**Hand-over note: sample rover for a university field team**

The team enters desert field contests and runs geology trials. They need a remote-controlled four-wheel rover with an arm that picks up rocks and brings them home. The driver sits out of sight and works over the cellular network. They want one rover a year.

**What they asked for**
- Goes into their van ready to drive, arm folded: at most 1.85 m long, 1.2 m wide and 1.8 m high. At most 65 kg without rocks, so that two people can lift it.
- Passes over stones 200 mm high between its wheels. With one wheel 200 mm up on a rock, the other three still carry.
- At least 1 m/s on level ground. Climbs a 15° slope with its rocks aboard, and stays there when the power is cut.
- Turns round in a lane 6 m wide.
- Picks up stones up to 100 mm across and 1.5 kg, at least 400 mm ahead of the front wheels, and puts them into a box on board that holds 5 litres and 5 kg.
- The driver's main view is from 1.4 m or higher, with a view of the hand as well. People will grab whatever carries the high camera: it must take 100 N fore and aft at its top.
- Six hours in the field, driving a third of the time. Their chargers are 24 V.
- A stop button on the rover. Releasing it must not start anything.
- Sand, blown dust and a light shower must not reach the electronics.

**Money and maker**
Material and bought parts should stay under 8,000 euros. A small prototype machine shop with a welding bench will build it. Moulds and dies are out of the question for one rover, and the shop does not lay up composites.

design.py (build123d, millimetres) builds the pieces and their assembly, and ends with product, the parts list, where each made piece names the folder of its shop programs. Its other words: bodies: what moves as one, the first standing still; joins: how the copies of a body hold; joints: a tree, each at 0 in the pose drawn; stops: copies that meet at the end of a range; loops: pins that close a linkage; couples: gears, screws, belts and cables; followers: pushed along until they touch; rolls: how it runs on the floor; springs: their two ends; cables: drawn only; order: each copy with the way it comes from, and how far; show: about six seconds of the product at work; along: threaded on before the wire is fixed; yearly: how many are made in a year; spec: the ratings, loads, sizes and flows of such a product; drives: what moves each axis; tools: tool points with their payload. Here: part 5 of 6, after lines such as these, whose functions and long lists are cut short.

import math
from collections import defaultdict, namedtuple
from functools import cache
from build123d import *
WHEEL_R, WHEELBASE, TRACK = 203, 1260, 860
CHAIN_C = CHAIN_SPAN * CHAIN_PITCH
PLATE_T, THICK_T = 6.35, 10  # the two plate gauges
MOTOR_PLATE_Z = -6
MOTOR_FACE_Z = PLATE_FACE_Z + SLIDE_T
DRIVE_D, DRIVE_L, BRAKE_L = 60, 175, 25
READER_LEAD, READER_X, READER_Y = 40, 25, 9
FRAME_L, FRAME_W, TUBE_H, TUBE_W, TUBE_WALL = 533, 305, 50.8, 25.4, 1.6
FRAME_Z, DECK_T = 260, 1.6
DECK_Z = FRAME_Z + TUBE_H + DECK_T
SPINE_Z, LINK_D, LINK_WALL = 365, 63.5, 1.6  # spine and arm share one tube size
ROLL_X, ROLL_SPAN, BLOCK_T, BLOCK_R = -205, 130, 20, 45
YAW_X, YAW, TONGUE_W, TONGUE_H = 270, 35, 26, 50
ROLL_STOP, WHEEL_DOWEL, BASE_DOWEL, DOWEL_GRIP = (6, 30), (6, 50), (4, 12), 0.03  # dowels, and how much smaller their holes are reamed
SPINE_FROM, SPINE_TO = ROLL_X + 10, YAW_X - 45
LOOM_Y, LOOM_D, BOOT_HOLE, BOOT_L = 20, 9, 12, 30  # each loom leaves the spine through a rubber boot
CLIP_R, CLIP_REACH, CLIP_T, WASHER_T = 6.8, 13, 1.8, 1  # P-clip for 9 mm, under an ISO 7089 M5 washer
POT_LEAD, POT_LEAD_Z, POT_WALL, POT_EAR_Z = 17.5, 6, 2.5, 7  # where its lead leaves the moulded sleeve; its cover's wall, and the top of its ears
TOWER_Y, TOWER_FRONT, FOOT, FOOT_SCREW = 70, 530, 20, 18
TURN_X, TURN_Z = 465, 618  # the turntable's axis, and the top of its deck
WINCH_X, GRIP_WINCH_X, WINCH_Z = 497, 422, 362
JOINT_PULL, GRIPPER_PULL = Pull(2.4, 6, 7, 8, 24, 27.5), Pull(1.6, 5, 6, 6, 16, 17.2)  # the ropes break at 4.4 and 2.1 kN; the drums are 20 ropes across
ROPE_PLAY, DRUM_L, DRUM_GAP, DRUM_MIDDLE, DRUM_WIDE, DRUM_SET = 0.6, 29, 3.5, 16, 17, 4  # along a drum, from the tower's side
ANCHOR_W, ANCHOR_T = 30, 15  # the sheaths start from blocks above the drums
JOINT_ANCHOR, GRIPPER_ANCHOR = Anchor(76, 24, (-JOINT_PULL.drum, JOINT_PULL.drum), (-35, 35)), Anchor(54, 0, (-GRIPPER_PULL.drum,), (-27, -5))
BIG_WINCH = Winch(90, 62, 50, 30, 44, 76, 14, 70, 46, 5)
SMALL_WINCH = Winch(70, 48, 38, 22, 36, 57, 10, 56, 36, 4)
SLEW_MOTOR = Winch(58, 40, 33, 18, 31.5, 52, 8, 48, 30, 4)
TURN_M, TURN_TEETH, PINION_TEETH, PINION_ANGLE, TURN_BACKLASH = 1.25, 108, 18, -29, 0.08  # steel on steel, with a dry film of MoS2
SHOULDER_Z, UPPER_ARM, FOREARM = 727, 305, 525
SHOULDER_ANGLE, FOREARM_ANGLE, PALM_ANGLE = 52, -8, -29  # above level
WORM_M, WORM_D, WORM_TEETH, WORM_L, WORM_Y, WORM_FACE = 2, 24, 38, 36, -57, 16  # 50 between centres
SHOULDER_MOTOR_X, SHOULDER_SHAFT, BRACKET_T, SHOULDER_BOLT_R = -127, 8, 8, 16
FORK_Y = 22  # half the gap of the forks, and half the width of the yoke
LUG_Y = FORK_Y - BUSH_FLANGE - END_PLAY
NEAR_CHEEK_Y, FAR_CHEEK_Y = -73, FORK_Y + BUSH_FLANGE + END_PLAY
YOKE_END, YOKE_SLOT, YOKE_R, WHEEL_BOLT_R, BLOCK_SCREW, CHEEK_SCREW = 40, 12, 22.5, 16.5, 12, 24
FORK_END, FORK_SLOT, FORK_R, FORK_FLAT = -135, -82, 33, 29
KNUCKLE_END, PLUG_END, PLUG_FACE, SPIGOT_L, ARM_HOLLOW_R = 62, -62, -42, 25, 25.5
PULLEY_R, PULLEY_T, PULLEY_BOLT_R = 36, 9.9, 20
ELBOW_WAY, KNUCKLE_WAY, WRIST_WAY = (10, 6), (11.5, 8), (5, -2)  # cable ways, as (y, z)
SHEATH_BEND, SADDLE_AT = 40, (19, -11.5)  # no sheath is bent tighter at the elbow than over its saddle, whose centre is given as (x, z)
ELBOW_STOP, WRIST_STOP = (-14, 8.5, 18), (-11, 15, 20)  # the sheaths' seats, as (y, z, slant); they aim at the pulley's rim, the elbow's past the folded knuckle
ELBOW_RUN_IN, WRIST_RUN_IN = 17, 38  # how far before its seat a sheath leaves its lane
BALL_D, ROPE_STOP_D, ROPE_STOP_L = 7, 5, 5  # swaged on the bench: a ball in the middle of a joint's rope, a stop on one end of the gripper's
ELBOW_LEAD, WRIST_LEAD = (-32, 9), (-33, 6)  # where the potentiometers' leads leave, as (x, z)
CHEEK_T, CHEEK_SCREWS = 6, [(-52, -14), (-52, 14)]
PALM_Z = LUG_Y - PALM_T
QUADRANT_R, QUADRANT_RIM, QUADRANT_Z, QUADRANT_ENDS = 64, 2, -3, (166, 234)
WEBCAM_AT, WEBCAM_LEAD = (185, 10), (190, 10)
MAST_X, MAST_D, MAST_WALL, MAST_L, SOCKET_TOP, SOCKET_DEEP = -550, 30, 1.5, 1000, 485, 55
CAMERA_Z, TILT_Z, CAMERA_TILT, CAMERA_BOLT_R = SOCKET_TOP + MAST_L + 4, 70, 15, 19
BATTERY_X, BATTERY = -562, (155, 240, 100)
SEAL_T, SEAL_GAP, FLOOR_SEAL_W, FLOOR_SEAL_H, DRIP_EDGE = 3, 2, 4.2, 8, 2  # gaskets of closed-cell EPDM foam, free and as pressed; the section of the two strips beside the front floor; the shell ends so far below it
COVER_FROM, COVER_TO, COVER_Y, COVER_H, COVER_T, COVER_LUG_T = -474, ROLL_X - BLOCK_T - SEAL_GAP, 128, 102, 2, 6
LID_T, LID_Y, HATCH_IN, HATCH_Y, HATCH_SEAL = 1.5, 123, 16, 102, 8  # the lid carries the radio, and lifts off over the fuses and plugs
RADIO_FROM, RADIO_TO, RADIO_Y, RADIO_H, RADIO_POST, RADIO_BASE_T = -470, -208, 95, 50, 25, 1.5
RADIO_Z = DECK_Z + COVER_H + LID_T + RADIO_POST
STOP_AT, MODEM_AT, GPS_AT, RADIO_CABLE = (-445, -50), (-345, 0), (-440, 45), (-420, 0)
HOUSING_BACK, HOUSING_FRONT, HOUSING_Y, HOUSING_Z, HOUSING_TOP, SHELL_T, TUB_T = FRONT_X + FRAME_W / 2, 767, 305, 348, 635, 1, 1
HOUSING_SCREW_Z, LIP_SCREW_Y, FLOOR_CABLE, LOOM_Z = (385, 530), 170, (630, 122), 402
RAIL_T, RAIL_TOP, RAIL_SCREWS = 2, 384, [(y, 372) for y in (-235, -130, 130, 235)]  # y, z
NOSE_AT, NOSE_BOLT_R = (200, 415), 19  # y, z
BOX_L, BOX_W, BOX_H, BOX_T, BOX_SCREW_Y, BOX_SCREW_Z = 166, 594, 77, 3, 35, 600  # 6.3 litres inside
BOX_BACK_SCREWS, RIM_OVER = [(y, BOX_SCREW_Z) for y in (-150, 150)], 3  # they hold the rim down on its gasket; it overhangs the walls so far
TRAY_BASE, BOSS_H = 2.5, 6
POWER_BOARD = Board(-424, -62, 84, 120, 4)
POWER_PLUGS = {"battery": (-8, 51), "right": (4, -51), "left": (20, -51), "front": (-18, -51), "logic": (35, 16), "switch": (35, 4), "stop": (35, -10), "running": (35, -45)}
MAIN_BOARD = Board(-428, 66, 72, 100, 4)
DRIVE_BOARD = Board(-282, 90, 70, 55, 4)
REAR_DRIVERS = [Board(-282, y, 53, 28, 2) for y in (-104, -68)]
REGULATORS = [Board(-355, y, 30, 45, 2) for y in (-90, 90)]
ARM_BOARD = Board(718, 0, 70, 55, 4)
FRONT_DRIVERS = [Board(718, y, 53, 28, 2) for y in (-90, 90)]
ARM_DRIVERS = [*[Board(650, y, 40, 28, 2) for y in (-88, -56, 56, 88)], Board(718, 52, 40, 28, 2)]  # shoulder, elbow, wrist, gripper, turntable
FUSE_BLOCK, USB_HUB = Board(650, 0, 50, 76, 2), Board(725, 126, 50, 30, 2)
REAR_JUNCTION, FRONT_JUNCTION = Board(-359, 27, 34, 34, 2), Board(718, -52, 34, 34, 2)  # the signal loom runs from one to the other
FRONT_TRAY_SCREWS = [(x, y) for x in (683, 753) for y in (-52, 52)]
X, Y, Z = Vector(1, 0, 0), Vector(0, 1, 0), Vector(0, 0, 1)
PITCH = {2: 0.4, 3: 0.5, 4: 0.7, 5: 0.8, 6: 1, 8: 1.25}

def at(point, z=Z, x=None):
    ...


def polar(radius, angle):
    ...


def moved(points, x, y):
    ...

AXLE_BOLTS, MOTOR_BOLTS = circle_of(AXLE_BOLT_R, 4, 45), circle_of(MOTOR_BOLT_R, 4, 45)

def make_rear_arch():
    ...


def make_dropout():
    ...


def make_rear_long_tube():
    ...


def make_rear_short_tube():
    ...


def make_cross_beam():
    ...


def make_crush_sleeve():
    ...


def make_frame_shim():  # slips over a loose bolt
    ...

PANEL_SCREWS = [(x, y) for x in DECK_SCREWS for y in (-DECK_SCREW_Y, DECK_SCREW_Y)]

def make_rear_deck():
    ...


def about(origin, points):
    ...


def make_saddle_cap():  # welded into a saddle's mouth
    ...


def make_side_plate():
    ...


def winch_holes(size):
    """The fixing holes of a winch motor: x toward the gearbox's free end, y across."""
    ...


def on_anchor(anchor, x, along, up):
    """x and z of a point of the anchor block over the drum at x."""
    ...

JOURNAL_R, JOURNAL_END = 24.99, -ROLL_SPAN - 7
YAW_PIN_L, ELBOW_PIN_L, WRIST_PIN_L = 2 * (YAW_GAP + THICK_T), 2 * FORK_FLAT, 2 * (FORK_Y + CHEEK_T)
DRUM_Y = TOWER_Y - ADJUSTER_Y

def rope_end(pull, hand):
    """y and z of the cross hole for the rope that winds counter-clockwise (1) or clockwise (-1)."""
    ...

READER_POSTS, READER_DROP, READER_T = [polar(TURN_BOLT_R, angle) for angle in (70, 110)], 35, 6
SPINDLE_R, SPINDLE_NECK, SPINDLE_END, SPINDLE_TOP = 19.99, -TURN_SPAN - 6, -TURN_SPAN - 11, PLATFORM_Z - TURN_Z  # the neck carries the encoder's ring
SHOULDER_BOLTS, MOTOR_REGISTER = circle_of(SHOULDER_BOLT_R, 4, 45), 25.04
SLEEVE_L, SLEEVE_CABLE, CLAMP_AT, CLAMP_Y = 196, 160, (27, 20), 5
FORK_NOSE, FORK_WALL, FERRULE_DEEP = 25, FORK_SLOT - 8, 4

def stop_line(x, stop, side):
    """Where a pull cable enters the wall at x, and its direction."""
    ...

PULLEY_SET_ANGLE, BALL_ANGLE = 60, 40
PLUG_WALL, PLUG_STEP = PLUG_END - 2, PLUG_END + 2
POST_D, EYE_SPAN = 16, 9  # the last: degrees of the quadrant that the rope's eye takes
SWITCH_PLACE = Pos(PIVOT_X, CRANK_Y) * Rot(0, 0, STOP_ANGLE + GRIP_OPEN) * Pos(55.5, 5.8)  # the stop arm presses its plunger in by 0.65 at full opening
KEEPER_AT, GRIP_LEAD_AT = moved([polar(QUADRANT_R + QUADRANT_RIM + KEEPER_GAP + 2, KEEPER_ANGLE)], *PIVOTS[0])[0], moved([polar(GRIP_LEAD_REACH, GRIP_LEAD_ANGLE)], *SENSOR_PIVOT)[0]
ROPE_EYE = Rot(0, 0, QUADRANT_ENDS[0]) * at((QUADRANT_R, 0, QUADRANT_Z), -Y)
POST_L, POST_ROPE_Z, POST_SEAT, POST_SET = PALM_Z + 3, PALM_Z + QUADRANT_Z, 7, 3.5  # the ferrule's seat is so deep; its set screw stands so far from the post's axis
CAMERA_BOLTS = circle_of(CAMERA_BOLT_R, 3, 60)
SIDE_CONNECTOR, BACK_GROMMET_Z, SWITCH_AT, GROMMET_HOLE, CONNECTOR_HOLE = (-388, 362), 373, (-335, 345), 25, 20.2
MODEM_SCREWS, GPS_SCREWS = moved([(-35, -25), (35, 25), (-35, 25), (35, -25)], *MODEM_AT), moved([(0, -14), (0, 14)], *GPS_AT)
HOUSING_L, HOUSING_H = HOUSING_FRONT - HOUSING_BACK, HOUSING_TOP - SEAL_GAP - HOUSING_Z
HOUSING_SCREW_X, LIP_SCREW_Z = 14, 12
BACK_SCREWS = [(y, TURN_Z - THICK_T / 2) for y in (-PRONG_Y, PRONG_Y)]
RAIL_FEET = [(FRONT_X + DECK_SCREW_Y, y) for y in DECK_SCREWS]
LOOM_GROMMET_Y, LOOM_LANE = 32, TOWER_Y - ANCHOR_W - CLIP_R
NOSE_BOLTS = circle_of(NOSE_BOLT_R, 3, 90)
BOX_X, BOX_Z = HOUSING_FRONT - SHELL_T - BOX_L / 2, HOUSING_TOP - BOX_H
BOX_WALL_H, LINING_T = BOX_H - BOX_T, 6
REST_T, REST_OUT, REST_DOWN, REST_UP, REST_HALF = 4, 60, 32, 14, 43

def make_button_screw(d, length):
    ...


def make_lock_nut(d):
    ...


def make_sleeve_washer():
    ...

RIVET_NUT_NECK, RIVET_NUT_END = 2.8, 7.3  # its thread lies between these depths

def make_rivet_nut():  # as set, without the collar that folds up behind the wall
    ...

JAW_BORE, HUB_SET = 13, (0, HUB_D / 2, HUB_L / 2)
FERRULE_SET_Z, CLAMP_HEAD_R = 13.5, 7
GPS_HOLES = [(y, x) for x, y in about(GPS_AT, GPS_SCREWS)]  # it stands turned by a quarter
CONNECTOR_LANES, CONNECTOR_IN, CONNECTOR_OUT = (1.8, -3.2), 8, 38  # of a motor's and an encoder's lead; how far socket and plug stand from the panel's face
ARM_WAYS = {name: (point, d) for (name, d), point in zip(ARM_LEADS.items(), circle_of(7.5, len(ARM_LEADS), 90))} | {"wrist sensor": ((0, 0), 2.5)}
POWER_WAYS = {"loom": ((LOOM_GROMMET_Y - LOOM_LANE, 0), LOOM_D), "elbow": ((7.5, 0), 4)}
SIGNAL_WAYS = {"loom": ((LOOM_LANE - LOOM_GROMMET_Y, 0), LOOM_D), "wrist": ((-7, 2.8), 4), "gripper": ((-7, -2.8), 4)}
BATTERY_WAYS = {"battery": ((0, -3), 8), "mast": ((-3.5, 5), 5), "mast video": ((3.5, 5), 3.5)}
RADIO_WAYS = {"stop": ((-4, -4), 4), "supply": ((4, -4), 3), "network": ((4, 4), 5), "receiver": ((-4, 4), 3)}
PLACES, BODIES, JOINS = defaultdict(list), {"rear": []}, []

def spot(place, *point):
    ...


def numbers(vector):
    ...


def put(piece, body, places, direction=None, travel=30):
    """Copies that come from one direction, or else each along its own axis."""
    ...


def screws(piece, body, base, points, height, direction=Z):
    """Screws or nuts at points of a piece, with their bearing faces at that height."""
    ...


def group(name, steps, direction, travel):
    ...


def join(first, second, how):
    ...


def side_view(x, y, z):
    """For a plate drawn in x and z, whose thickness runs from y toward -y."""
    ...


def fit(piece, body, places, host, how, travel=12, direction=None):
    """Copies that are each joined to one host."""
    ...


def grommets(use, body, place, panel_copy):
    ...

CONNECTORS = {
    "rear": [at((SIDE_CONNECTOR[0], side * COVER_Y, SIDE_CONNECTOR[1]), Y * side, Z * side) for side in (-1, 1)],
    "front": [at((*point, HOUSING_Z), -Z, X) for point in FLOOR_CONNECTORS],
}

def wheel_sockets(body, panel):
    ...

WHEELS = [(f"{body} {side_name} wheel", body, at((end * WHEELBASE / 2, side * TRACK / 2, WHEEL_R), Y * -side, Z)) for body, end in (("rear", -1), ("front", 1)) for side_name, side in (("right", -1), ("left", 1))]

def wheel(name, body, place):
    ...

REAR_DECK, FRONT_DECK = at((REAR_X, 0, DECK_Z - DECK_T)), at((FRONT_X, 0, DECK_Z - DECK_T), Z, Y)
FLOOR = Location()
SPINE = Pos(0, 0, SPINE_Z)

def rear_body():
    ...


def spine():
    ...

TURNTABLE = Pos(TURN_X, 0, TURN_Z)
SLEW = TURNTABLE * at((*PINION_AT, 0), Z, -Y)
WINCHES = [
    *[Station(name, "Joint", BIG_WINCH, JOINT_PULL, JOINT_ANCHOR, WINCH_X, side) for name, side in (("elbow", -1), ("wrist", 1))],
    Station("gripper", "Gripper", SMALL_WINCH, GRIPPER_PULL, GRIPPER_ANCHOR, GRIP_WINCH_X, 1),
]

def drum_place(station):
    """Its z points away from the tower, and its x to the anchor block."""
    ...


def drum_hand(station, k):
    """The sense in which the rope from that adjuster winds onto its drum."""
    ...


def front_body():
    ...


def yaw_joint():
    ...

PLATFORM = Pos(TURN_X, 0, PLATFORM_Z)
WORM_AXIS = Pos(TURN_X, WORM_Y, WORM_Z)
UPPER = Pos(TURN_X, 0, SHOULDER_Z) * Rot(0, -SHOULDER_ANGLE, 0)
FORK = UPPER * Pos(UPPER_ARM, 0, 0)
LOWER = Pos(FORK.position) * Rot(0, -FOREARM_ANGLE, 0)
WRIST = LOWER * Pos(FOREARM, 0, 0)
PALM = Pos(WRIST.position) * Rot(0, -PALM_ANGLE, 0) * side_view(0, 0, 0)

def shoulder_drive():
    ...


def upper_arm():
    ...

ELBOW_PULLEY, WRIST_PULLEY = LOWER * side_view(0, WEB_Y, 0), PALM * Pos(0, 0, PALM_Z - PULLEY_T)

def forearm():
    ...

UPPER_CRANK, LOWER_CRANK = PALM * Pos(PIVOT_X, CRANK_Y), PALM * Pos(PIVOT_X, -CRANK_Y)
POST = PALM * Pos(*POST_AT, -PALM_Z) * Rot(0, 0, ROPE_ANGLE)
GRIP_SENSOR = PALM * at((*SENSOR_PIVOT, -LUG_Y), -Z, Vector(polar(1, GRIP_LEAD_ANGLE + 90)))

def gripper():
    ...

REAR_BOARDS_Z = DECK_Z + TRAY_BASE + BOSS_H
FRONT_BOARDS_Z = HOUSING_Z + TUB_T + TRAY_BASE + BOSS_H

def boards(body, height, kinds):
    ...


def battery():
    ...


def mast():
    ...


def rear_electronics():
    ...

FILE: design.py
def sample_box():
    wall_z, half_l, half_w = HOUSING_TOP - BOX_WALL_H / 2, BOX_L / 2, BOX_W / 2
    steps = put("Box floor", "front", Pos(BOX_X, 0, BOX_Z))
    steps += put("Box side", "front", [side_view(BOX_X, y, wall_z) for y in (BOX_T - half_w, half_w)], Z)
    steps += put("Box back", "front", at((BOX_X - half_l, 0, wall_z), X, Y), -X)
    steps += put("Box front", "front", at((BOX_X + half_l - BOX_T, 0, wall_z), X, Y), X)
    steps += put("Box lining", "front", Pos(BOX_X, 0, BOX_Z + BOX_T), travel=BOX_H)
    steps += put("Box rim", "front", Pos(BOX_X, 0, HOUSING_TOP))
    for wall in ("Box side-1", "Box side-2", "Box back-1", "Box front-1"):
        JOINS.extend([wall, other, "glue"] for other in ("Box floor-1", "Box rim-1"))  # solvent cement
    join("Box lining-1", "Box floor-1", "glue")
    steps += fit("Rim gasket", "front", Pos(BOX_X, 0, HOUSING_TOP - SEAL_T), "Box rim-1", "glue", BOX_H, -Z)
    steps += fit("Housing spacer", "front", [at((BOX_X - half_l, y, z), -X) for y, z in BOX_BACK_SCREWS], "Box back-1", "glue")
    return group("sample box", steps, Z, BOX_H + 5)


def front_housing():
    origin, floor_z = Pos(HOUSING_BACK, 0, HOUSING_Z), HOUSING_Z + TUB_T
    back, front = at((HOUSING_BACK, 0, 0), X, Y), at((HOUSING_FRONT, 0, 0), X, Y)
    sides = [at((HOUSING_BACK + HOUSING_SCREW_X, side * HOUSING_Y, z), Y * side) for side in (-1, 1) for z in HOUSING_SCREW_Z]
    shell_screws = [*sides, *[front * Pos(y, HOUSING_Z + LIP_SCREW_Z) for y in (-LIP_SCREW_Y, LIP_SCREW_Y)]]
    tub = put("Housing tub", "front", origin)
    tub += fit("Clinch nut", "front", [place * at((0, 0, -SHELL_T - TUB_T), -Z) for place in shell_screws], "Housing tub-1", "press")
    steps = put("Housing rail", "front", Pos(HOUSING_BACK, 0, DECK_Z))
    steps += screws("Button screw M4x12", "front", FLOOR, RAIL_FEET, DECK_Z + RAIL_T)
    steps += group("housing tub", tub, X, 70)
    steps += [*screws("Button screw M4x10", "front", back, RAIL_SCREWS, TUB_T), *screws("Lock nut M4", "front", back, RAIL_SCREWS, -RAIL_T, -Z)]
    steps += screws("Button screw M4x12", "front", back, BACK_SCREWS, TUB_T)
    for k, use in enumerate(("Power", "Arm", "Signal"), -1):
        steps += grommets(use, "front", back * Pos(k * LOOM_GROMMET_Y, LOOM_Z, TUB_T), "Housing tub-1")
    steps += wheel_sockets("front", TUB_T)
    steps += put("Front tray", "front", origin * Pos(0, 0, TUB_T))
    steps += screws("Button screw M3x10", "front", FLOOR, FRONT_TRAY_SCREWS, floor_z + TRAY_BASE)
    steps += screws("Lock nut M3", "front", FLOOR, FRONT_TRAY_SCREWS, HOUSING_Z, -Z)
    steps += boards("front", FRONT_BOARDS_Z, [("Arm controller", [ARM_BOARD]), ("Wheel driver", FRONT_DRIVERS), ("Arm driver", ARM_DRIVERS), ("Fuse block", [FUSE_BLOCK]), ("Junction board", [FRONT_JUNCTION]), ("Camera hub", [USB_HUB])])
    shell = put("Housing shell", "front", origin)
    shell += fit("Floor seal", "front", [origin * at((0, side * (HOUSING_Y - SHELL_T), z - DRIP_EDGE), Z * side, X) for side, z in ((-1, FLOOR_SEAL_H), (1, 0))], "Housing shell-1", "glue", 12, -Z)
    shell += put("Nose camera", "front", front * Pos(*NOSE_AT))
    shell += screws("Button screw M3x5", "front", front * Pos(*NOSE_AT), NOSE_BOLTS, -SHELL_T, -Z)
    steps += group("housing shell", shell, X, HOUSING_L + 5)
    steps += put("Button screw M4x6", "front", shell_screws, travel=9)
    steps += sample_box()
    steps += [*screws("Button screw M4x20", "front", back, BOX_BACK_SCREWS, 0, -Z), *screws("Lock nut M4", "front", back, BOX_BACK_SCREWS, BOX_X - BOX_L / 2 + BOX_T - HOUSING_BACK)]
    steps += put("Arm rest", "front", Pos(HOUSING_FRONT - SHELL_T - BOX_T, 0, BOX_SCREW_Z), -X)
    bolts = [(y, BOX_SCREW_Z) for y in (-BOX_SCREW_Y, BOX_SCREW_Y)]
    return [*steps, *screws("Button screw M4x16", "front", front, bolts, 0), *screws("Lock nut M4", "front", front, bolts, -SHELL_T - BOX_T - REST_T, -Z)]


def skid_plate(body, deck):
    plate = deck * Pos(0, 0, -TUBE_H - DECK_T)
    return [*put("Skid plate", body, plate, -Z), *screws("Button screw M4x10", body, plate, PANEL_SCREWS, 0, -Z)]


ORDER = [*rear_body(), *spine(), *group("front body", front_body(), X, 60), *yaw_joint(), *mast(), *rear_electronics(), *battery()]
ORDER += [step for name, body, place in WHEELS for step in wheel(name, body, place)]
ORDER += [*front_housing(), *[step for body, places in CONNECTORS.items() for step in put("Wheel plug", body, places, travel=12)]]
ORDER += [*skid_plate("rear", REAR_DECK), *skid_plate("front", FRONT_DECK), *shoulder_drive(), *upper_arm(), *forearm(), *gripper()]

# ---- Cables: each is drawn from its board or winch to what it serves
def on(body, place, *corners):
    """Corners (x, y, z) or (x, y, z, bend radius) of a cable's way; a corner on no body lies in a joint."""
    return [(body, spot(place, *corner[:3]), *(corner[3:] or [0])) for corner in map(tuple, corners)]


def cable(d, corners, finish="black rubber", bend=0):
    bodies, points, radii = zip(*corners)
    spans = [b - a for a, b in zip(points, points[1:])]
    ways = [span.normalized() for span in spans]
    halves = [0, *[math.radians(a.get_angle(b)) / 2 for a, b in zip(ways, ways[1:])], 0]
    wanted = [(radius or bend or 4 * d) * math.tan(half) for radius, half in zip(radii, halves)]
    room = [min(1, span.length / max(a + b, 1e-6)) for span, a, b in zip(spans, wanted, wanted[1:])]
    stops = [(bodies[0], points[0], ways[0])]
    for k in range(1, len(spans)):
        reach, before, after = wanted[k] * min(room[k - 1], room[k]), ways[k - 1], ways[k]
        stops.append((bodies[k] or bodies[k - 1], points[k] - before * reach, before))
        if bodies[k] and halves[k] > 0.4:
            stops.append((bodies[k], points[k] + (after - before).normalized() * reach * math.tan(halves[k] / 2), (before + after).normalized()))
        stops.append((bodies[k] or bodies[k + 1], points[k] + after * reach, after))
    stops.append((bodies[-1], points[-1], ways[-1]))
    apart = [stop for stop, following in zip(stops, stops[1:]) if (following[1] - stop[1]).length > 1]
    return {"d": d, "finish": finish, "through": [[body, [round(v, 2) for v in point], numbers(heading)] for body, point, heading in [*apart, stops[-1]]]}


def wound(bodies, place, radius, z, source, end, side):
    """From a point onto a circle about the place's z, and round it to the angle end; side 1 runs counter-clockwise."""
    local = spot(place.inverse(), *source)
    start = math.degrees(math.atan2(local.Y, local.X) + side * math.acos(radius / math.hypot(local.X, local.Y)))
    wrap = (side * (end - start)) % 360
    count = math.ceil(wrap / 45)
    step = side * wrap / count
    corners = [(*polar(radius / math.cos(math.radians(step / 2)), start + (k + 0.5) * step), z, radius) for k in range(count)]
    return [*on(bodies[0], place, corners[0]), *on(bodies[1], place, *corners[1:], (*polar(radius, end), z))]


def plug(board, x, y, high):
    return board.x + x, board.y + y, (REAR_BOARDS_Z if board.x < 0 else FRONT_BOARDS_Z) + 1.6 + high


def rise(point, z):
    """From a plug straight up to that height."""
    return [point, (*point[:2], z)]


def jumper(d, start, end, z, *between):
    return cable(d, on("rear" if start[0] < 0 else "front", FLOOR, *rise(start, z), *between, *rise(end, z)[::-1]))


def power_plug(name):
    return plug(POWER_BOARD, *POWER_PLUGS[name], 15.5 if name in ("battery", "front") else 10)


def driver_plug(board, name):
    x = board.long / 2 - 5
    return plug(board, *{"supply": (-x, -1, 10), "motor": (-x, 9, 10), "command": (x, -5, 8)}[name])


def regulator_plug(board, side, shift=0):
    """Its input (-1) or output (1)."""
    return plug(board, shift - 4 * side, 17 * side, 10)


def header(board, x, side):
    return plug(board, x, 22 * side, 8)


POLES = [*[(x, y) for x in (-12, -4, 4, 12) for y in (-5, 5)], *[(x, y) for x in (-4, 4) for y in (-12, 12)]]


def pole(board, k):
    return plug(board, *POLES[k], 10)


def wheel_leads(k, driver, encoder_plug, motor_way, encoder_way):
    """From driver and controller to the wheel's socket, and from its plug to motor, brake and encoder."""
    _, body, place = WHEELS[k]
    connector, end, reader_z = CONNECTORS[body][k % 2], MOTOR_FACE_Z + DRIVE_L, MOTOR_PLATE_Z - 2.3
    motor = on(body, place, (CHAIN_C, 0, end + 35), (CHAIN_C, 0, end))
    encoder = on(body, place, (CHAIN_C - 6, 0, end + 40), (READER_LEAD, 0, end), (READER_LEAD, 0, reader_z), (30, 0, reader_z))
    cables = []
    for d, lane, start, inner_way, outer_way in zip((6, 3), CONNECTOR_LANES, (driver_plug(driver, "motor"), encoder_plug), (motor_way, encoder_way), (motor, encoder)):
        turn_at = 65 if body == "rear" else HOUSING_Z - WHEEL_R - CHAIN_C + 6 * (lane < 0)
        cables.append(cable(d, [*on(body, FLOOR, *rise(start, inner_way[0][2]), *inner_way), *on(body, connector, (lane, 0, -32), (lane, 0, -CONNECTOR_IN))]))
        cables.append(cable(d, [*on(body, connector, (lane, 0, CONNECTOR_OUT - 10), (lane, 0, turn_at)), *outer_way]))
    return cables


def lid_lead(name, start, side, z, end):
    """Round a loop that lets the lid be laid beside the cover, and up into the radio's housing."""
    lane, d = RADIO_WAYS[name]
    x, y = RADIO_CABLE[0] + lane[0], RADIO_CABLE[1] + lane[1]
    return cable(d, on("rear", FLOOR, *rise(start, z), (-362, side * 102, z), (-285, side * 102, z), (-285, side * 58, z), (-365, side * 58, z), (x, y, z), (x, y, RADIO_Z + RADIO_BASE_T), (x, y, end[2] + 6), end))


def mast_lead(name, start):
    (y, z), d = BATTERY_WAYS[name]
    z += BACK_GROMMET_Z
    return cable(d, on("rear", FLOOR, *rise(start, z), (COVER_FROM + 22, y, z), (COVER_FROM - 12, y, z), (COVER_FROM - 28, y, 396), (MAST_X, y, 396, 15), (MAST_X, y, CAMERA_Z)))


def rear_cables():
    (high, low), base_top = REGULATORS, RADIO_Z + RADIO_BASE_T
    socket = (BATTERY_X + 58, 0, BACK_GROMMET_Z + BATTERY_WAYS["battery"][0][1])
    main_plug, junction = lambda *where: plug(MAIN_BOARD, *where), lambda k: pole(REAR_JUNCTION, k)
    cables = [
        cable(8, on("rear", FLOOR, socket, (COVER_FROM + 8, 0, socket[2]), *rise(power_plug("battery"), socket[2])[::-1])),
        *[jumper(6, power_plug(name), driver_plug(board, "supply"), top) for name, board, top in zip(("right", "left"), REAR_DRIVERS, (368, 358))],
        jumper(4, power_plug("logic"), regulator_plug(high, -1, -3), 348),
        jumper(4, regulator_plug(high, -1, 3), regulator_plug(low, -1), 352),
        jumper(4, regulator_plug(high, 1), junction(8), 347),  # 12 V
        jumper(3, regulator_plug(low, 1), junction(9), 346),  # 5 V
        jumper(4, junction(3), main_plug(-30, 0, 10), 350),
        jumper(3, junction(11), plug(DRIVE_BOARD, -30, 0, 10), 346),
        jumper(3, junction(2), main_plug(14, -44, 8), 344),  # RS-485
        *[jumper(2.5, junction(k), main_plug(x, -44, 8), z) for k, x, z in ((5, 0, 356), (6, -14, 352))],  # RS-232, one line for each camera's servos
        jumper(5, junction(7), header(DRIVE_BOARD, -18, -1), 351, (-345, 66, 351)),  # RS-485, front drivers, front encoders and yaw
        jumper(2.5, power_plug("running"), header(DRIVE_BOARD, -18, 1), 343, (-378, -60, 343), (-380, 60, 343)),
        *[jumper(2.5, header(DRIVE_BOARD, shift, -1), driver_plug(board, "command"), 405) for shift, board in zip((20, 14), REAR_DRIVERS)],
        cable(4, on("rear", FLOOR, *rise(power_plug("switch"), SWITCH_AT[1]), (SWITCH_AT[0], -80, SWITCH_AT[1]), (SWITCH_AT[0], 26 - COVER_Y, SWITCH_AT[1]))),
        lid_lead("stop", power_plug("stop"), -1, 385, (STOP_AT[0] + 4, STOP_AT[1] + 8.6, base_top + 17)),
        lid_lead("supply", junction(10), -1, 394, (MODEM_AT[0] - 44, -10, base_top + 13)),  # the modem's 12 V
        lid_lead("network", main_plug(26, -22, 13), 1, 384, (MODEM_AT[0] - 44, 10, base_top + 13)),
        lid_lead("receiver", main_plug(27, 0, 15), 1, 395, (GPS_AT[0] + 12, GPS_AT[1] - 16, base_top + 10)),
        mast_lead("mast", junction(1)),
        mast_lead("mast video", main_plug(22, 20, 15)),  # USB
    ]
    cables += wheel_leads(0, REAR_DRIVERS[0], header(DRIVE_BOARD, 0, -1), [(-345, -95, 378)], [(-360, 55, 400), (-380, -60, 400)])
    return cables + wheel_leads(1, REAR_DRIVERS[1], header(DRIVE_BOARD, 0, 1), [(-360, -59, 390), (-380, 60, 390)], [(-350, 100, 358)])


def spine_loom(d, side, start, end):
    """Through the spine and its boot, past the yaw pin, over a hump that takes up the 25 mm that steering asks, and through a clip into the front housing."""
    mouth, lane = ROLL_X + JOURNAL_END, side * LOOM_LANE
    clip_x, clip_z = moved([on_anchor(JOINT_ANCHOR, WINCH_X, JOINT_ANCHOR.screws[1], 0)], 0, -CLIP_REACH)[0]
    way_in = on("rear", FLOOR, *rise(start, SPINE_Z), *[(mouth - 36, side * 8, SPINE_Z)] * (start[0] < mouth - 45), (mouth, side * 8, SPINE_Z))
    inside = on("spine", SPINE, (ROLL_X + 20, side * 8, 0), (SPINE_TO - 60, side * LOOM_Y, 0), (SPINE_TO + BOOT_L, side * LOOM_Y, 0))
    way_out = on("front", SPINE, (YAW_X + 100, side * LOOM_Y, 0), (430, side * 24, 92))
    clipped = on("front", FLOOR, (clip_x - 18, lane, clip_z), (clip_x + 20, lane, clip_z), (HOUSING_BACK - 22, lane, LOOM_Z), (HOUSING_BACK + 20, lane, LOOM_Z), *rise(end, LOOM_Z)[::-1])
    return cable(d, [*way_in, *inside, *way_out, *clipped], bend=4 * LOOM_D)


def from_housing(start, y, z):
    """From a plug in the front housing out through a grommet of its back wall."""
    return on("front", FLOOR, *rise(start, LOOM_Z + z), (HOUSING_BACK + 20, y, LOOM_Z + z), (TOWER_FRONT, y, LOOM_Z + z))


def arm_lead(name, start, way_on):
    lane, d = ARM_WAYS[name]
    return cable(d, [*from_housing(start, *lane), *way_on])

def front_cables():
    fused, junction = lambda x, y: plug(FUSE_BLOCK, x, y, 12), lambda k: pole(FRONT_JUNCTION, k)
    hub, nose = lambda x, y: plug(USB_HUB, x, y, 8), lambda y: [(x, NOSE_AT[0] + y, NOSE_AT[1]) for x in (HOUSING_FRONT - 30, HOUSING_FRONT)]
    slew_tail, reader = spot(SLEW, -70, 0, -(SLEW_MOTOR.high + SLEW_MOTOR.can) / 2), spot(TURNTABLE, 17, 26, SPINDLE_NECK - READER_T / 2)
    yaw_lead = (YAW_X - POT_LEAD, 0, SPINE_Z - YAW_PIN_L / 2 - POT_LEAD_Z)
    cables = [
        spine_loom(LOOM_D, -1, power_plug("front"), fused(-14, -25)),
        spine_loom(LOOM_D, 1, pole(REAR_JUNCTION, 0), junction(1)),
        spine_loom(3.5, 1, plug(MAIN_BOARD, 32, 20, 15), hub(-6, -6)),  # the hub's USB cable lies inside the signal loom's sleeve
        jumper(3, junction(5), hub(5, -6), 394),  # the hub's 5 V
        *[jumper(5, fused(14, side * 22), driver_plug(board, "supply"), 390) for side, board in zip((-1, 1), FRONT_DRIVERS)],
        *[jumper(4, fused(*way), driver_plug(board, "supply"), z) for board, way, z in zip(ARM_DRIVERS, ((-14, -6), (-14, -14), (-14, 14), (-14, 6), (14, 8)), (391, 386, 386, 391, 386))],
        jumper(5, junction(11), plug(ARM_BOARD, -30, 8, 10), 386),  # 5 V and RS-485
        *[jumper(2.5, header(ARM_BOARD, x, math.copysign(1, board.y)), driver_plug(board, "command"), 379) for board, x in zip(ARM_DRIVERS, (-12, -16, -16, -12, 20))],
        *[jumper(2.5, junction(k), driver_plug(board, "command"), 382) for k, board in zip((10, 7), FRONT_DRIVERS)],
        cable(4, on("front", FLOOR, *rise(junction(6), NOSE_AT[1]), *nose(-2.5))),  # 12 V and RS-232
        cable(3.5, on("front", FLOOR, *rise(hub(-5, 6), NOSE_AT[1]), *nose(2.5))),  # USB
        arm_lead("slew motor", driver_plug(ARM_DRIVERS[4], "motor"), on("front", FLOOR, slew_tail - Z * 45, slew_tail)),
        arm_lead("slew reader", header(ARM_BOARD, 14, 1), on("front", FLOOR, reader + X * 40, reader)),
        arm_lead("yaw sensor", junction(0), on("front", FLOOR, (500, -2, LOOM_Z - 8), (440, -8, 320), (310, -32, 318), (240, -34, yaw_lead[2]), (238, 0, yaw_lead[2]), yaw_lead)),
    ]
    for (name, _, size, _, _, x, side), board in zip(WINCHES, ARM_DRIVERS[1:]):
        lane = moved([(POWER_WAYS | SIGNAL_WAYS)[name][0]], side * LOOM_GROMMET_Y, 0)[0]
        can_y, top = TOWER_Y + PLATE_T + size.high / 2, WINCH_Z + size.long - size.end + size.can_l
        if size == BIG_WINCH:  # through the tower's window
            way_on = [(x, side * 21, LOOM_Z + lane[1]), (x, side * 21, top - 16), (x, side * (can_y - size.can / 2), top - 16)]
        else:
            way_on = [(500, 22, LOOM_Z + lane[1]), (410, 10, LOOM_Z), (380, 30, top + 22), (380, can_y, top + 22), (x - 10, can_y, top + 22), (x - 10, can_y, top)]
        cables.append(cable(4, [*from_housing(driver_plug(board, "motor"), *lane), *on("front", FLOOR, *way_on)]))
    for k, board, side in zip((2, 3), FRONT_DRIVERS, (-1, 1)):
        cables += wheel_leads(k, board, junction(6 + k), [(665, side * 115, 400)], [(655, side * 115, 410)])
    return cables


# The arm's bundle: each cable keeps its lane (y, z) from the spindle to where it leaves
LANES = {
    "elbow up": (-11.5, 3.1), "elbow down": (-11.5, -3.1), "wrist up": (-3.1, -2.6), "wrist down": (3.1, -2.6), "gripper": (-2.6, 3.1), "webcam": (2.2, 2.6),
    "switch": (-7, 1.2), "wrist sensor": (6.2, 1.4), "elbow sensor": (5.2, 4.6), "shoulder sensor": (3, 8.5), "shoulder motor": (-6, 8.5), "gripper sensor": (0, 6.3),
}
BUNDLE_Y, ELBOW_HUMP = 4, 45  # the hump is as long as the way round the saddle when the elbow is folded


def up_spindle(name):
    """Behind the arch, and up the spindle, in which the bundle twists."""
    y, z = LANES[name]
    return [*on("front", TURNTABLE, (-12 - z, BUNDLE_Y + y, -94), (-z, BUNDLE_Y + y, SPINDLE_END - 6)), *on("turntable", TURNTABLE, (-z, BUNDLE_Y + y, SPINDLE_TOP + 5))]


def up_arm(name):
    y, z = LANES[name]
    shoulder = (-z, BUNDLE_Y + y, SHOULDER_Z - TURN_Z + z * math.tan(math.radians(45 - SHOULDER_ANGLE / 2)), 90)
    return [*up_spindle(name), *on(None, TURNTABLE, shoulder), *on("upper arm", UPPER, (YOKE_END + 12, BUNDLE_Y + y, z))]


def through_wall(body, place, start, end, centre, name):
    y, z = LANES[name]
    return on(body, place, *[(x, centre[0] + y, centre[1] + z, SHEATH_BEND) for x in (start, end)])


def over_elbow(name):
    y, z = LANES[name]
    radius, wrap = ELBOW_HUMP + z, SHOULDER_ANGLE - FOREARM_ANGLE + 62
    crest = polar(radius / math.cos(math.radians(wrap / 2)), 117 - wrap / 2)
    return [
        *up_arm(name), *through_wall("upper arm", FORK, FORK_WALL - 40, FORK_SLOT - 3, ELBOW_WAY, name), *on(None, FORK, (crest[0], ELBOW_WAY[0] + y, crest[1], radius)),
        *through_wall("forearm", LOWER, KNUCKLE_END, KNUCKLE_END + 45, KNUCKLE_WAY, name),
    ]


def under_wrist(name):
    """In a slack loop between the wrist's cheeks."""
    y, z = WRIST_WAY[0] + LANES[name][0], LANES[name][1]
    return [*over_elbow(name), *through_wall("forearm", WRIST, PLUG_WALL - 25, PLUG_FACE + 8, WRIST_WAY, name), *on("palm", PALM, (20, z - 50, -y, SHEATH_BEND))]


def on_drum(station, k):
    """Two turns and more, winding from the drum's middle toward a flange, and through the cross hole in which the end is clamped."""
    pull, place, hand, count = station.pull, drum_place(station), drum_hand(station, k), 20
    (y, z), start = rope_end(pull, hand), DRUM_MIDDLE + hand * pull.rope / 4
    step, half = (900 - math.degrees(math.acos(abs(y) / pull.drum))) / count, math.sqrt(pull.drum**2 - y**2)
    turns = [(*polar(pull.drum / math.cos(math.radians(step / 2)), hand * (90 + (n + 0.5) * step)), start + (z - start) * (n + 0.5) / count, pull.drum) for n in range(count)]
    return [*on("front", place, turns[0]), *on(station.name + " winch", place, *turns[1:], (-half, y, z, 3 * pull.rope), (half - 2, y, z))]


def pull_cable(station, k, sheath_way, last_stretch):
    """The sheath from its adjuster to its stop, and the wire rope from the drum through it."""
    start = [on_anchor(station.anchor, station.x, station.anchor.adjusters[k], ANCHOR_T / 2 + height) for height in (10, 35)]
    sheath = [*on("front", FLOOR, *[(x, station.side * DRUM_Y, z) for x, z in start]), *sheath_way]
    return [cable(station.pull.sheath, sheath, bend=SHEATH_BEND), cable(station.pull.rope, [*on_drum(station, k)[::-1], *sheath, *last_stretch], "steel", SHEATH_BEND)]


def arm_cables():
    cables = []
    for k, (side, name) in enumerate(((1, "up"), (-1, "down"))):
        for station, bodies, base, pulley, stop, run_in, wall, way_up in (
            (WINCHES[0], ("upper arm", "forearm"), FORK, ELBOW_PULLEY, ELBOW_STOP, ELBOW_RUN_IN, FORK_WALL, up_arm),
            (WINCHES[1], ("forearm", "palm"), WRIST, WRIST_PULLEY, WRIST_STOP, WRIST_RUN_IN, PLUG_WALL, over_elbow),
        ):
            point, along = stop_line(wall, stop, side)
            sheath_way = [*way_up(f"{station.name} {name}"), *on(bodies[0], base, point - along * run_in, point + along * FERRULE_DEEP)]
            cables += pull_cable(station, k, sheath_way, wound(bodies, pulley, PULLEY_R, PULLEY_T / 2, sheath_way[-1][1], BALL_ANGLE, -side))
    sheath_way = [*under_wrist("gripper"), *on("palm", POST, (-72, 0, POST_ROPE_Z), (POST_SEAT - POST_D / 2, 0, POST_ROPE_Z))]
    to_eye = wound(("palm", "upper crank"), UPPER_CRANK, QUADRANT_R, QUADRANT_Z, sheath_way[-1][1], QUADRANT_ENDS[0], -1)
    cables += pull_cable(WINCHES[2], 0, sheath_way, [*to_eye, *on("upper crank", UPPER_CRANK * ROPE_EYE, (0, 0, ROPE_STOP_L))])

    def lead(name, start, way_on):
        y, z = ARM_WAYS[name][0]
        x, across = TURN_X + 1 - LANES[name][1], BUNDLE_Y + LANES[name][0]
        return arm_lead(name, start, [*on("front", FLOOR, (x, y, LOOM_Z + z), (x, across, 455), (x - 12, across, 495)), *way_on])

    switch_z, motor_x = 3.2 - PALM_Z, SHOULDER_MOTOR_X - SLEEVE_CABLE - 8
    lead_y, shoulder_y, elbow_y, wrist_y = WRIST_WAY[0] + LANES["wrist sensor"][0], *[face + POT_LEAD_Z for face in (FAR_CHEEK_Y + THICK_T, FORK_FLAT, FORK_Y + CHEEK_T)]
    into_pot = lambda y, side: [(-16, y, side * (POT_LEAD + 9)), (0, y, side * (POT_LEAD + 9)), (0, y, side * POT_LEAD)]
    return cables + [
        lead("shoulder motor", driver_plug(ARM_DRIVERS[0], "motor"), [
            *up_spindle("shoulder motor"), *on("turntable", PLATFORM, (-8, -3, 28), (-60, -4, 20), (-140, -27, 15), (-190, WORM_Y, 10), (motor_x, WORM_Y, 10)), *on("turntable", WORM_AXIS, (motor_x, 0, 0), (SHOULDER_MOTOR_X - 120, 0, 0))]),
        lead("shoulder sensor", header(ARM_BOARD, -6, 1), [
            *up_spindle("shoulder sensor"), *on("turntable", PLATFORM, (-8, 6, 26), (-46, 16, 24), (-46, shoulder_y, 34)), *on("turntable", Pos(UPPER.position), *[(x, shoulder_y, 0) for x in (-46, -POT_LEAD)])]),
        lead("elbow sensor", header(ARM_BOARD, 8, 1), [
            *up_arm("elbow sensor"), *through_wall("upper arm", FORK, FORK_WALL - 40, FORK_SLOT + 10, ELBOW_WAY, "elbow sensor"),
            *on("upper arm", FORK, (ELBOW_LEAD[0], 14, ELBOW_LEAD[1]), (ELBOW_LEAD[0], elbow_y + 5, ELBOW_LEAD[1]), *into_pot(elbow_y, 1))]),
        lead("wrist sensor", header(ARM_BOARD, 8, -1), [
            *over_elbow("wrist sensor"),
            *on("forearm", WRIST, (PLUG_WALL - 25, lead_y, WRIST_WAY[1]), (PLUG_FACE - 8, lead_y - 3, WRIST_WAY[1]), (WRIST_LEAD[0], lead_y - 3, WRIST_LEAD[1]), (WRIST_LEAD[0], wrist_y + 5, WRIST_LEAD[1]), *into_pot(wrist_y, -1))]),
        lead("gripper sensor", header(ARM_BOARD, 20, -1), [
            *under_wrist("gripper sensor"), *on("palm", PALM, (72, -46, 0), (*GRIP_LEAD_AT, 0), (*GRIP_LEAD_AT, -LUG_Y - 10)), *on("palm", GRIP_SENSOR, (0, POT_LEAD + 5, POT_LEAD_Z), (0, POT_LEAD, POT_LEAD_Z))]),
        lead("switch", header(ARM_BOARD, 14, -1), [*under_wrist("switch"), *on("palm", PALM, (70, -40, -8), (135, -10, switch_z)), *on("palm", PALM * SWITCH_PLACE, (0, 28, switch_z), (0, 8.5, switch_z))]),
        lead("webcam", plug(USB_HUB, -16, 6, 8), [*under_wrist("webcam"), *on("palm", PALM, (75, -35, -10), (150, WEBCAM_LEAD[1], -4), (*WEBCAM_LEAD, -4), (*WEBCAM_LEAD, LUG_Y))]),  # between the palm plates, clear of the wrist's cheeks
    ]


def made(name, material, finish):
    return name, {"folder": name.lower().replace(" ", "_"), "material": material, "finish": finish}


def bought(name, title, material, finish, grams, threads=(), **words):
    return name, {"bought": title, "material": material, "finish": finish, "grams": grams, **({"threads": list(threads)} if threads else {}), **words}


def thread(d, start, end, male=False, pitch=None):
    return {"male": male, "d": d, "pitch": pitch or PITCH[d], "from": list(start), "to": list(end)}


def tapped_at(points, d, start, end):
    return [thread(d, (x, y, start), (x, y, end)) for x, y in points]


def fastener(name):
    kind, _, size = name.rpartition(" ")
    return name, {"bought": f"{STANDARDS[kind]} {size}", "finish": "stainless steel"}


def hinge(name, on, moves, point, axis, reach=None, **words):
    return {"name": name, "type": "hinge", "on": on, "moves": moves, "at": numbers(point), "axis": numbers(axis), **({"range": list(reach)} if reach else {}), **words}


def drive(joint, fixed, moving, rated, peak, rpm, brake=False):
    return {"joint": joint, "by": [fixed, moving], "rated": rated, "peak": peak, "speed": round(6 * rpm, 1), "brake": brake}


def arm_drive(joint, motor, number, torque, rpm, ratio, passed):
    rated = torque * ratio * passed
    return drive(joint, f"{motor}-{number}", f"{motor} shaft-{number}", round(rated, 1), round(rated * CURRENT_LIMIT, 1), rpm / ratio, True)


def through_sheath(degrees):
    """What is left of a rope's pull after bends of so many degrees in all."""
    return math.exp(-SHEATH_FRICTION * math.radians(degrees))


AL, SHEET_AL, NYLON, STAINLESS = "aluminium 6061-T6", "aluminium 5052-H32", "PA12", "stainless steel 303"
PALE, METAL, DARK, PRINTED = "#b9b4aa paint", "aluminium", "#1c1b1a paint", "#a5a39c plastic"
STANDARDS = {"Cap screw": "ISO4762", "Button screw": "ISO7380", "Countersunk screw": "ISO10642", "Set screw": "ISO4026", "Tapping screw": "TAPPING", "Lock nut": "ISO10511"}
DRIVE_MOTOR = "planetary gear motor 60 mm, 24 V, 47:1, 53 rpm, 9.8 N m rated, 29.4 N m peak, with a spring-applied brake of 0.3 N m, 24 V 6 W"
SHOULDER_MOTOR = "planetary gear motor 42 mm, 100:1, 24 V 2.8 A, 60 rpm, 5 N m, keyed shaft 8 mm, with a lead"
JOINT_WINCH = "worm gear motor 24 V 6 rpm, 25 N m, 90 x 62, keyed shaft 14 x 36 mm in ball bearings"
GRIPPER_WINCH = "worm gear motor 24 V 5 rpm, 12 N m, 70 x 48, keyed shaft 10 x 36 mm in ball bearings"
TURN_MOTOR = "worm gear motor 24 V 10 rpm, 3.5 N m, 58 x 40, shaft 8 mm with a flat, in ball bearings"
POT = "sealed rotary position sensor IP67, conductive plastic 1k, 340 degrees, 20 million cycles, flange holes 34 apart, floating splined shaft 6, moulded lead"
MAST_CAMERA = "pan, tilt and zoom camera 12 V 6 W, lens 4 to 64 mm, with its two servo motors"
BEARING_NAMES = {"Wheel": ("ball bearing R8-2RS C3, 12.7 x 28.575 x 7.94", 19), "Roll": ("thin-section ball bearing 6810-2RS, 50 x 65 x 7", 52), "Turntable": ("thin-section ball bearing 6808-2RS, 40 x 52 x 7", 34), "Worm": ("angular-contact ball bearing 7001-2RS, 30 degrees, 12 x 28 x 8", 22)}
PIECES = dict([
    *[made(name, AL, PALE) for name in ("Front long tube", "Front short tube", "Rear long tube", "Rear short tube", "Cross beam", "Front arch", "Rear arch", "Dropout")],
    *[made(name, AL, PALE) for name in ("Side plate", "Upright", "Right tower", "Left tower", "Saddle cap")],
    *[made(name, SHEET_AL, METAL) for name in ("Frame shim", "Edge shim")],
    *[made(name, AL, METAL) for name in ("Rim ring", "Wheel hub", "Bearing spacer", "Axle collar", "Motor plate", "Motor slide", "Crush sleeve", "Tower foot", "Roll housing", "Spine journal", "Spine insert", "Yaw plate", "Yaw post")],
    *[made(name, AL, METAL) for name in ("Joint anchor", "Gripper anchor", "Joint drum", "Gripper drum", "Turntable deck", "Turntable housing", "Spindle", "Spindle spacer", "Clutch ring", "Slew plate", "Platform", "Motor bracket", "Elbow fork", "Pulley", "Wrist plug")],
    *[made(name, AL, METAL) for name in ("Wrist saddle", "Right palm plate", "Left palm plate", "Pivot sleeve", "Scoop sleeve", "Sheath post", "Mast bridge", "Mast socket")],
    *[made(name, AL, "#1c1b1a anodised") for name in ("Upper arm tube", "Forearm tube", "Mast", "Shoulder yoke", "Elbow knuckle", "Wheel spacer")],
    *[made(name, AL, "#4a4845 anodised") for name in ("Roll block", "Shoulder cheek", "Worm block")],
    made("Spine tube", AL, "#77736b paint"),
    made("Wheel pan", SHEET_AL, "#d2c9b8 paint"),
    *[made(name, SHEET_AL, PALE) for name in ("Cover lid", "Radio base", "Housing rail", "Housing tub", "Housing shell")],
    *[made(name, SHEET_AL, DARK) for name in ("Battery tray", "Battery strap")],
    *[made(name, "phenolic laminate", "#b9b4aa plastic") for name in ("Rear deck", "Front deck", "Skid plate")],
    *[made(name, STAINLESS, "stainless steel") for name in ("Yaw pin", "Elbow pin", "Wrist pin", "Sensor stub", "Drive stub")],
    *[made(name, "alloy steel 42CrMo4", "blackened steel") for name in ("Axle", "Slew gear")],
    made("Clutch lining", "phenolic laminate", "#6b4a2e plastic"),
    made("Felt ring", "felt", "grey felt"),
    made("Worm", "alloy steel 42CrMo4", "polished steel"),
    made("Wheel sprocket", "steel C45", "blackened steel"),
    made("Wrist cheek", "PVC", "#5d5a56 plastic"),
    made("Mast cap", "PVC", "#34312e plastic"),
    *[made(name, "spring steel", "steel") for name in ("Gripper spring", "Upper spring")],
    *[made(name, NYLON, PRINTED) for name in ("Upper crank", "Lower crank", "Rocker", "Sensor rocker", "Upper scoop", "Lower scoop", "Sensor cover", "Drum keeper", "Gear cover", "Pinion guard", "Rear tray", "Front tray", "Arm rest")],
    *[made(name, NYLON, "#d2c9b8 plastic") for name in ("Chain guard", "Radio housing")],
    made("Electronics cover", NYLON, "#b9b4aa plastic"),
    *[made(name, NYLON, "#34312e plastic") for name in ("Motor sleeve", "Worm cover", "Cover filler", "Elbow saddle")],
    *[made(name, "ABS", "#6b665f plastic") for name in ("Box floor", "Box side", "Box back", "Box front")],
    made("Box rim", "ABS", "#b9b4aa plastic"),
    *[made(name, "foam", "dark grey foam") for name in ("Box lining", "Strap pad", "Deck gasket", "Spine gasket", "Lid gasket", "Rim gasket", "Floor seal")],
    made("Power board", "FR4", "green"),
    bought("Tyre", "pneumatic tyre 3.00-10, two plies, with inner tube, 406 x 82", "rubber", "#45423d rubber", 1200),  # marked 2.5 bar, run at 0.5 to 1
    bought("Tyre valve", "low 90 degree Schrader stem of the inner tube, with its rim nut and cap", "brass", "brass", 12),
    bought("Valve plug", "push-in rubber blanking grommet, hole 20, panel 1.5 mm", "rubber", "#d2c9b8 rubber", 1.3, flexible=True),
    bought("Drive motor", DRIVE_MOTOR, "steel", "#8f8d88 paint", 1890, tapped_at(MOTOR_BOLTS, 5, 0, -9)),
    bought("Drive shaft", DRIVE_MOTOR, "steel", "steel", 46),
    bought("Motor sprocket", "sprocket 081, 1/2 x 1/8 inch, 16 teeth, bore 12 with keyway", "steel", "blackened steel", 120, [thread(4, (13.5, 0, 6.5), (7.8, 0, 6.5))]),
    bought("Chain", "bicycle roller chain 081, 1/2 x 1/8 inch, 28 pitches", "steel", "steel", 104),
    bought("Encoder ring", "magnetic encoder ring 34 x 38 x 4, 500 counts", "steel", "blackened steel", 6),
    bought("Encoder reader", "magnetic encoder reader 5 V, quadrature", "plastic", "black plastic", 4, tapped_at([(READER_X, -READER_Y), (READER_X, READER_Y)], 3, MOTOR_PLATE_Z, MOTOR_PLATE_Z - 4.6)),
    bought("Axle key", "parallel key 1/8 x 1/8 inch, 22 long, round ends", "steel", "steel", 1.7),
    bought("Axle washer", "large washer M5, 15 x 1.2, ISO 7093", "stainless steel", "stainless steel", 1.5),
    ("Sleeve washer", {"bought": "ISO7089 M6"}),
    ("Plain washer", {"bought": "ISO7089 M5", "finish": "stainless steel"}),
    bought("Yaw buffer", "hollow polyurethane buffer 36 x 16 x 40, 90 Shore A", "polyurethane rubber", "#77736b rubber", 39),
    bought("Loom boot", "tapered rubber bend-relief boot with a collar, hole 12, cable 9, 30 long", "rubber", "black rubber", 1.5, flexible=True),
    bought("Loom clip", "cushioned loop clamp DIN 3016 for a cable of 9, 12 wide, for an M5 screw", "zinc steel", "zinc steel", 6.2),
    *[bought(name, f"hardened dowel pin {d} m6 x {length}, steel, ISO 8734", "hardened steel, 60 HRC", "ground steel", grams) for name, (d, length), grams in (("Roll stop", ROLL_STOP, 6.7), ("Base dowel", BASE_DOWEL, 1.2), ("Wheel dowel", WHEEL_DOWEL, 11))],
    bought("Rivet nut", "blind rivet nut M4, small countersunk head, sheet 1.5 to 3, steel", "zinc steel", "zinc steel", 1.1, [thread(4, (0, 0, -RIVET_NUT_NECK), (0, 0, -RIVET_NUT_END))]),
    ("Clinch nut", {"bought": "CLINCH M4"}),
    ("Threaded insert", {"bought": "INSERT M4x6"}),
    bought("Rope ball", "ball fitting 7 mm, swaged on 2.4 mm wire rope", "stainless steel", "stainless steel", 1.2),
    bought("Rope stop", "stop sleeve 5 x 5, swaged on 1.6 mm wire rope", "copper", "copper", 0.7),
    bought("Housing spacer", "plain spacer 4.3 x 10 x 9", "aluminium", METAL, 1.6),
    bought("Standoff", "hexagon standoff M4 x 25, tapped through", "aluminium", METAL, 3, [thread(4, (0, 0, 0), (0, 0, RADIO_POST))]),
    bought("Spine circlip", "external circlip DIN 471 50 x 2", "spring steel", "blackened steel", 10, flexible=True),
    bought("Spindle circlip", "external circlip DIN 471 40 x 1.75", "spring steel", "blackened steel", 6, flexible=True),
    *[bought(f"{use} bearing {which}", title, "steel", "steel", round(grams * share)) for use, (title, grams) in BEARING_NAMES.items() for which, share in (("inner", 0.3), ("outer", 0.7))],
    bought("Bush", "flanged sintered bush 12 x 18 x 8, flange 24 x 3", "sintered bronze SINT-A50, oil-soaked", "bronze", 11.4),
    bought("Shoulder motor", SHOULDER_MOTOR, "steel", "blackened steel", 720, tapped_at(SHOULDER_BOLTS, 4, 0, -9)),
    bought("Shoulder motor shaft", SHOULDER_MOTOR, "steel", "steel", 16),
    *[bought(f"{kind} winch", title, "zinc alloy", DARK, grams, tapped_at(winch_holes(size), size.screw, 0, -8)) for kind, title, size, grams in (("Joint", JOINT_WINCH, BIG_WINCH, 1050), ("Gripper", GRIPPER_WINCH, SMALL_WINCH, 560))],
    bought("Joint winch shaft", JOINT_WINCH, "steel", "steel", 75),
    bought("Gripper winch shaft", GRIPPER_WINCH, "steel", "steel", 38),
    bought("Barrel adjuster", "Bowden cable barrel adjuster M8 with lock nut, for a sheath of 6 mm", "brass", "nickel", 14, [thread(JOINT_PULL.thread, (0, 0, 0), (0, 0, -11), True)]),
    bought("Gripper adjuster", "Bowden cable barrel adjuster M6 with lock nut and a clamping head, for a sheath of 5 mm", "brass", "nickel", 15, [
        thread(GRIPPER_PULL.thread, (0, 0, 0), (0, 0, -11), True), thread(3, (0, -CLAMP_HEAD_R, FERRULE_SET_Z), (0, -GRIPPER_PULL.ferrule / 2, FERRULE_SET_Z))]),
    bought("Worm wheel", "throated worm wheel, module 2, 38 teeth, 50 between centres, face 16, CuSn12Ni, supplied bored and drilled", "phosphor bronze", "bronze", 495),
    *[bought(name, f"jaw coupling hub, size 12, 25 across, bore {bore} with keyway", "aluminium", METAL, grams, [thread(4, HUB_SET, (0, bore / 2, HUB_SET[2]))]) for name, bore, grams in (("Motor hub", SHOULDER_SHAFT, 15), ("Worm hub", 12, 13))],
    bought("Coupling spider", "jaw coupling spider, size 12, polyurethane 98 Shore A, 9 N m rated, takes 0.2 mm and 1 degree", "polyurethane rubber", "#8c2a1e rubber", 3),
    bought("Worm key", "parallel key DIN 6885 A, 4 x 4 x 12", "steel", "steel", 1.4),
    bought("Worm shim", "shim ring DIN 988, 12 x 18 x 0.3", "steel", "steel", 0.3),
    bought("Worm cap", "rubber-covered end cap for a bore, 24 x 7", "rubber", "black rubber", 3),
    bought("Slew motor", TURN_MOTOR, "zinc alloy", DARK, 410, tapped_at(winch_holes(SLEW_MOTOR), SLEW_MOTOR.screw, 0, -8)),
    bought("Slew motor shaft", TURN_MOTOR, "steel", "steel", 17),
    bought("Slew pinion", "hardened spur gear, module 1.25, 18 teeth, 13 wide, D-shaped bore 8", "steel", "blackened steel", 35),
    bought("Disc spring", "disc spring DIN 2093 A, 8 x 4.2 x 0.4, 210 N", "spring steel 51CrV4", "blackened steel", 0.11, flexible=True),
    bought("Slew encoder ring", "absolute magnetic encoder ring 34 x 38 x 4, two tracks", "steel", "blackened steel", 6),
    bought("Slew reader", "potted absolute magnetic encoder reader 5 V, 14 bits, with a moulded lead", "plastic", "black plastic", 6),
    bought("Reader spacer", "plain spacer 3.2 x 6 x 35", "aluminium", METAL, 1.9),
    bought("Potentiometer", POT, "plastic", "black plastic", 9),
    bought("Potentiometer shaft", POT, "stainless steel", "stainless steel", 3),
    *[bought(name, "sealed subminiature microswitch IP67, 20 x 10, 5 A", "plastic", finish, grams) for name, finish, grams in (("Limit switch", "black plastic", 2), ("Switch plunger", "red plastic", 0.1))],
    bought("Webcam", "USB webcam 640 x 480, 5 V 1 W", "plastic", "#3a3835 plastic", 30),
    bought("Camera base", MAST_CAMERA, "plastic", "#d8d4cb plastic", 70, tapped_at(CAMERA_BOLTS, 3, 0, 7)),
    bought("Camera yoke", MAST_CAMERA, "plastic", "#d8d4cb plastic", 40),
    bought("Camera head", MAST_CAMERA, "plastic", "#aaa59b plastic", 150),
    bought("Camera lens", MAST_CAMERA, "glass", "#3a3835 plastic", 25),
    bought("Nose camera", "dome camera with pan, tilt and zoom, 12 V 4 W", "plastic", "#3a3835 plastic", 130, tapped_at(NOSE_BOLTS, 3, 0, 7)),
    bought("Battery", "LiFePO4 battery 24 V 20 Ah, 8 cells, with protection board, thermistor and 60 A fuse", "plastic", "black plastic", 4400),
    bought("Main controller", "single-board computer 12 V 12 W with Ethernet, four USB ports, two RS-232 ports and an RS-485 port", "FR4", "green", 130),
    bought("Drive controller", "microcontroller board 32 bit 48 MHz, 5 V, with an RS-485 transceiver", "FR4", "green", 25),
    bought("Arm controller", "microcontroller board 32 bit 66 MHz, 5 V, with an RS-485 transceiver", "FR4", "green", 25),
    bought("Wheel driver", "brushed motor driver 24 V 12 A, serial, with a brake output of 0.5 A", "FR4", "green", 20),
    bought("Arm driver", "brushed motor driver 24 V 7 A, serial, with limit switch and potentiometer inputs", "FR4", "green", 12),
    bought("Regulator", "programmable step-down regulator 24 V in, 3.3 to 24 V out, current limit set to 3 A", "FR4", "green", 25),
    bought("Fuse block", "mini blade fuse block with return bar, 40 A, with seven fuses: two of 15 A and five of 5 A", "pa6", "black plastic", 75),
    bought("Junction board", "distribution board 34 x 34, twelve keyed sockets with bridging jumpers, 6 A", "FR4", "green", 16),
    bought("Camera hub", "powered USB 2.0 hub board 50 x 30, four ports on latching sockets, 5 V 2 A", "FR4", "green", 12),
    bought("Modem", "cellular modem 12 V 5 W with Ethernet and inner antenna", "plastic", "black plastic", 150, tapped_at(about(MODEM_AT, MODEM_SCREWS), 3, 0, 6)),
    bought("Positioning receiver", "USB satellite positioning receiver 5 V with patch antenna", "plastic", "black plastic", 35, tapped_at(GPS_HOLES, 3, 0, 6)),
    bought("Stop button", "emergency stop button 22 mm, low 40 mm head, twist release, 2 NC", "pa6", "#8c2a1e plastic", 45, [thread(22, (0, 0, -13), (0, 0, 0), True, 1.5)]),
    bought("Stop button nut", "panel nut M22 x 1.5", "pa6", "grey plastic", 4, [thread(22, (0, 0, 0), (0, 0, 5), pitch=1.5)]),
    bought("Main switch", "rotary main switch 16 mm, off, on and a sprung start position, 24 V 10 A", "pa6", "black plastic", 20, [thread(16, (0, 0, -14), (0, 0, 0), True, 1)]),
    bought("Main switch nut", "panel nut M16 x 1", "brass", "nickel", 3, [thread(16, (0, 0, 0), (0, 0, 3), pitch=1)]),
    bought("Wheel socket", "sealed keyed panel socket M20, 2 poles of 15 A and 6 of 3 A", "pa6", "light grey plastic", 12, [thread(20, (0, 0, 0), (0, 0, -CONNECTOR_IN), True, 1.5), thread(18, (0, 0, 2), (0, 0, 10), True, 1)]),
    bought("Socket nut", "panel nut M20 x 1.5", "pa6", "light grey plastic", 2, [thread(20, (0, 0, 0), (0, 0, 6), pitch=1.5)]),
    bought("Wheel plug", "sealed keyed cable plug with a screw ring, 2 poles of 15 A and 6 of 3 A, for leads of 6 and 3 mm", "pa6", "light grey plastic", 18, [thread(18, (0, 0, 3), (0, 0, 10), pitch=1)]),
    bought("Lead sleeve", "rubber cable bush with a collar, hole 6, bore 4, 10 long", "rubber", "black rubber", 0.3),
    *[
        bought(f"{use} grommet", f"push-in EPDM membrane grommet IP67, hole 25, panel {panel} mm, pierced tight for {len(ways)} leads", "rubber", "black rubber", 3, flexible=True)
        for use, panel, ways in (("Arm", TUB_T, ARM_WAYS), ("Power", TUB_T, POWER_WAYS), ("Signal", TUB_T, SIGNAL_WAYS), ("Battery", COVER_T, BATTERY_WAYS), ("Radio", LID_T, RADIO_WAYS))
    ],
    *[fastener(name) for name in PLACES if name.rpartition(" ")[0] in STANDARDS],
])

ELBOW_BEND, WRIST_BEND = SHOULDER_ANGLE - FOREARM_ANGLE, FOREARM_ANGLE - PALM_ANGLE
PULLEY_RATIO, QUADRANT_RATIO, TURN_RATIO = PULLEY_R / JOINT_PULL.drum, QUADRANT_R / GRIPPER_PULL.drum, TURN_TEETH / PINION_TEETH
SHEATH_FRICTION, WORM_EFFICIENCY, SPUR_EFFICIENCY, CURRENT_LIMIT = 0.08, 0.3, 0.92, 1.4  # PTFE-lined sheaths; a greased worm at a crawl; the arm's drivers allow 1.4 times a motor's rated current
finger_pin = lambda x, y: spot(PALM, x, y, 0)


def copies(piece, shape):
    return [place * shape for place in PLACES[piece]]


if __name__ == "__main__":
    assembly = Compound(children=[
        *copies("Rear long tube", make_rear_long_tube()),  # Rear long tube
        *copies("Cross beam", make_cross_beam()),  # Cross beam
        *copies("Rear short tube", make_rear_short_tube()),  # Rear short tube
        *copies("Rivet nut", make_rivet_nut()),  # Rivet nut
        *copies("Rear arch", make_rear_arch()),  # Rear arch
        *copies("Side plate", make_side_plate()),  # Side plate
        *copies("Saddle cap", make_saddle_cap()),  # Saddle cap
        *copies("Dropout", make_dropout()),  # Dropout
        *copies("Crush sleeve", make_crush_sleeve()),  # Crush sleeve
        *copies("Button screw M6x45", make_button_screw(6, 45)),  # Button screw M6x45
        *copies("Frame shim", make_frame_shim()),  # Frame shim
        *copies("Sleeve washer", make_sleeve_washer()),  # Sleeve washer
        *copies("Lock nut M6", make_lock_nut(6)),  # Lock nut M6
        *copies("Rear deck", make_rear_deck()),  # Rear deck
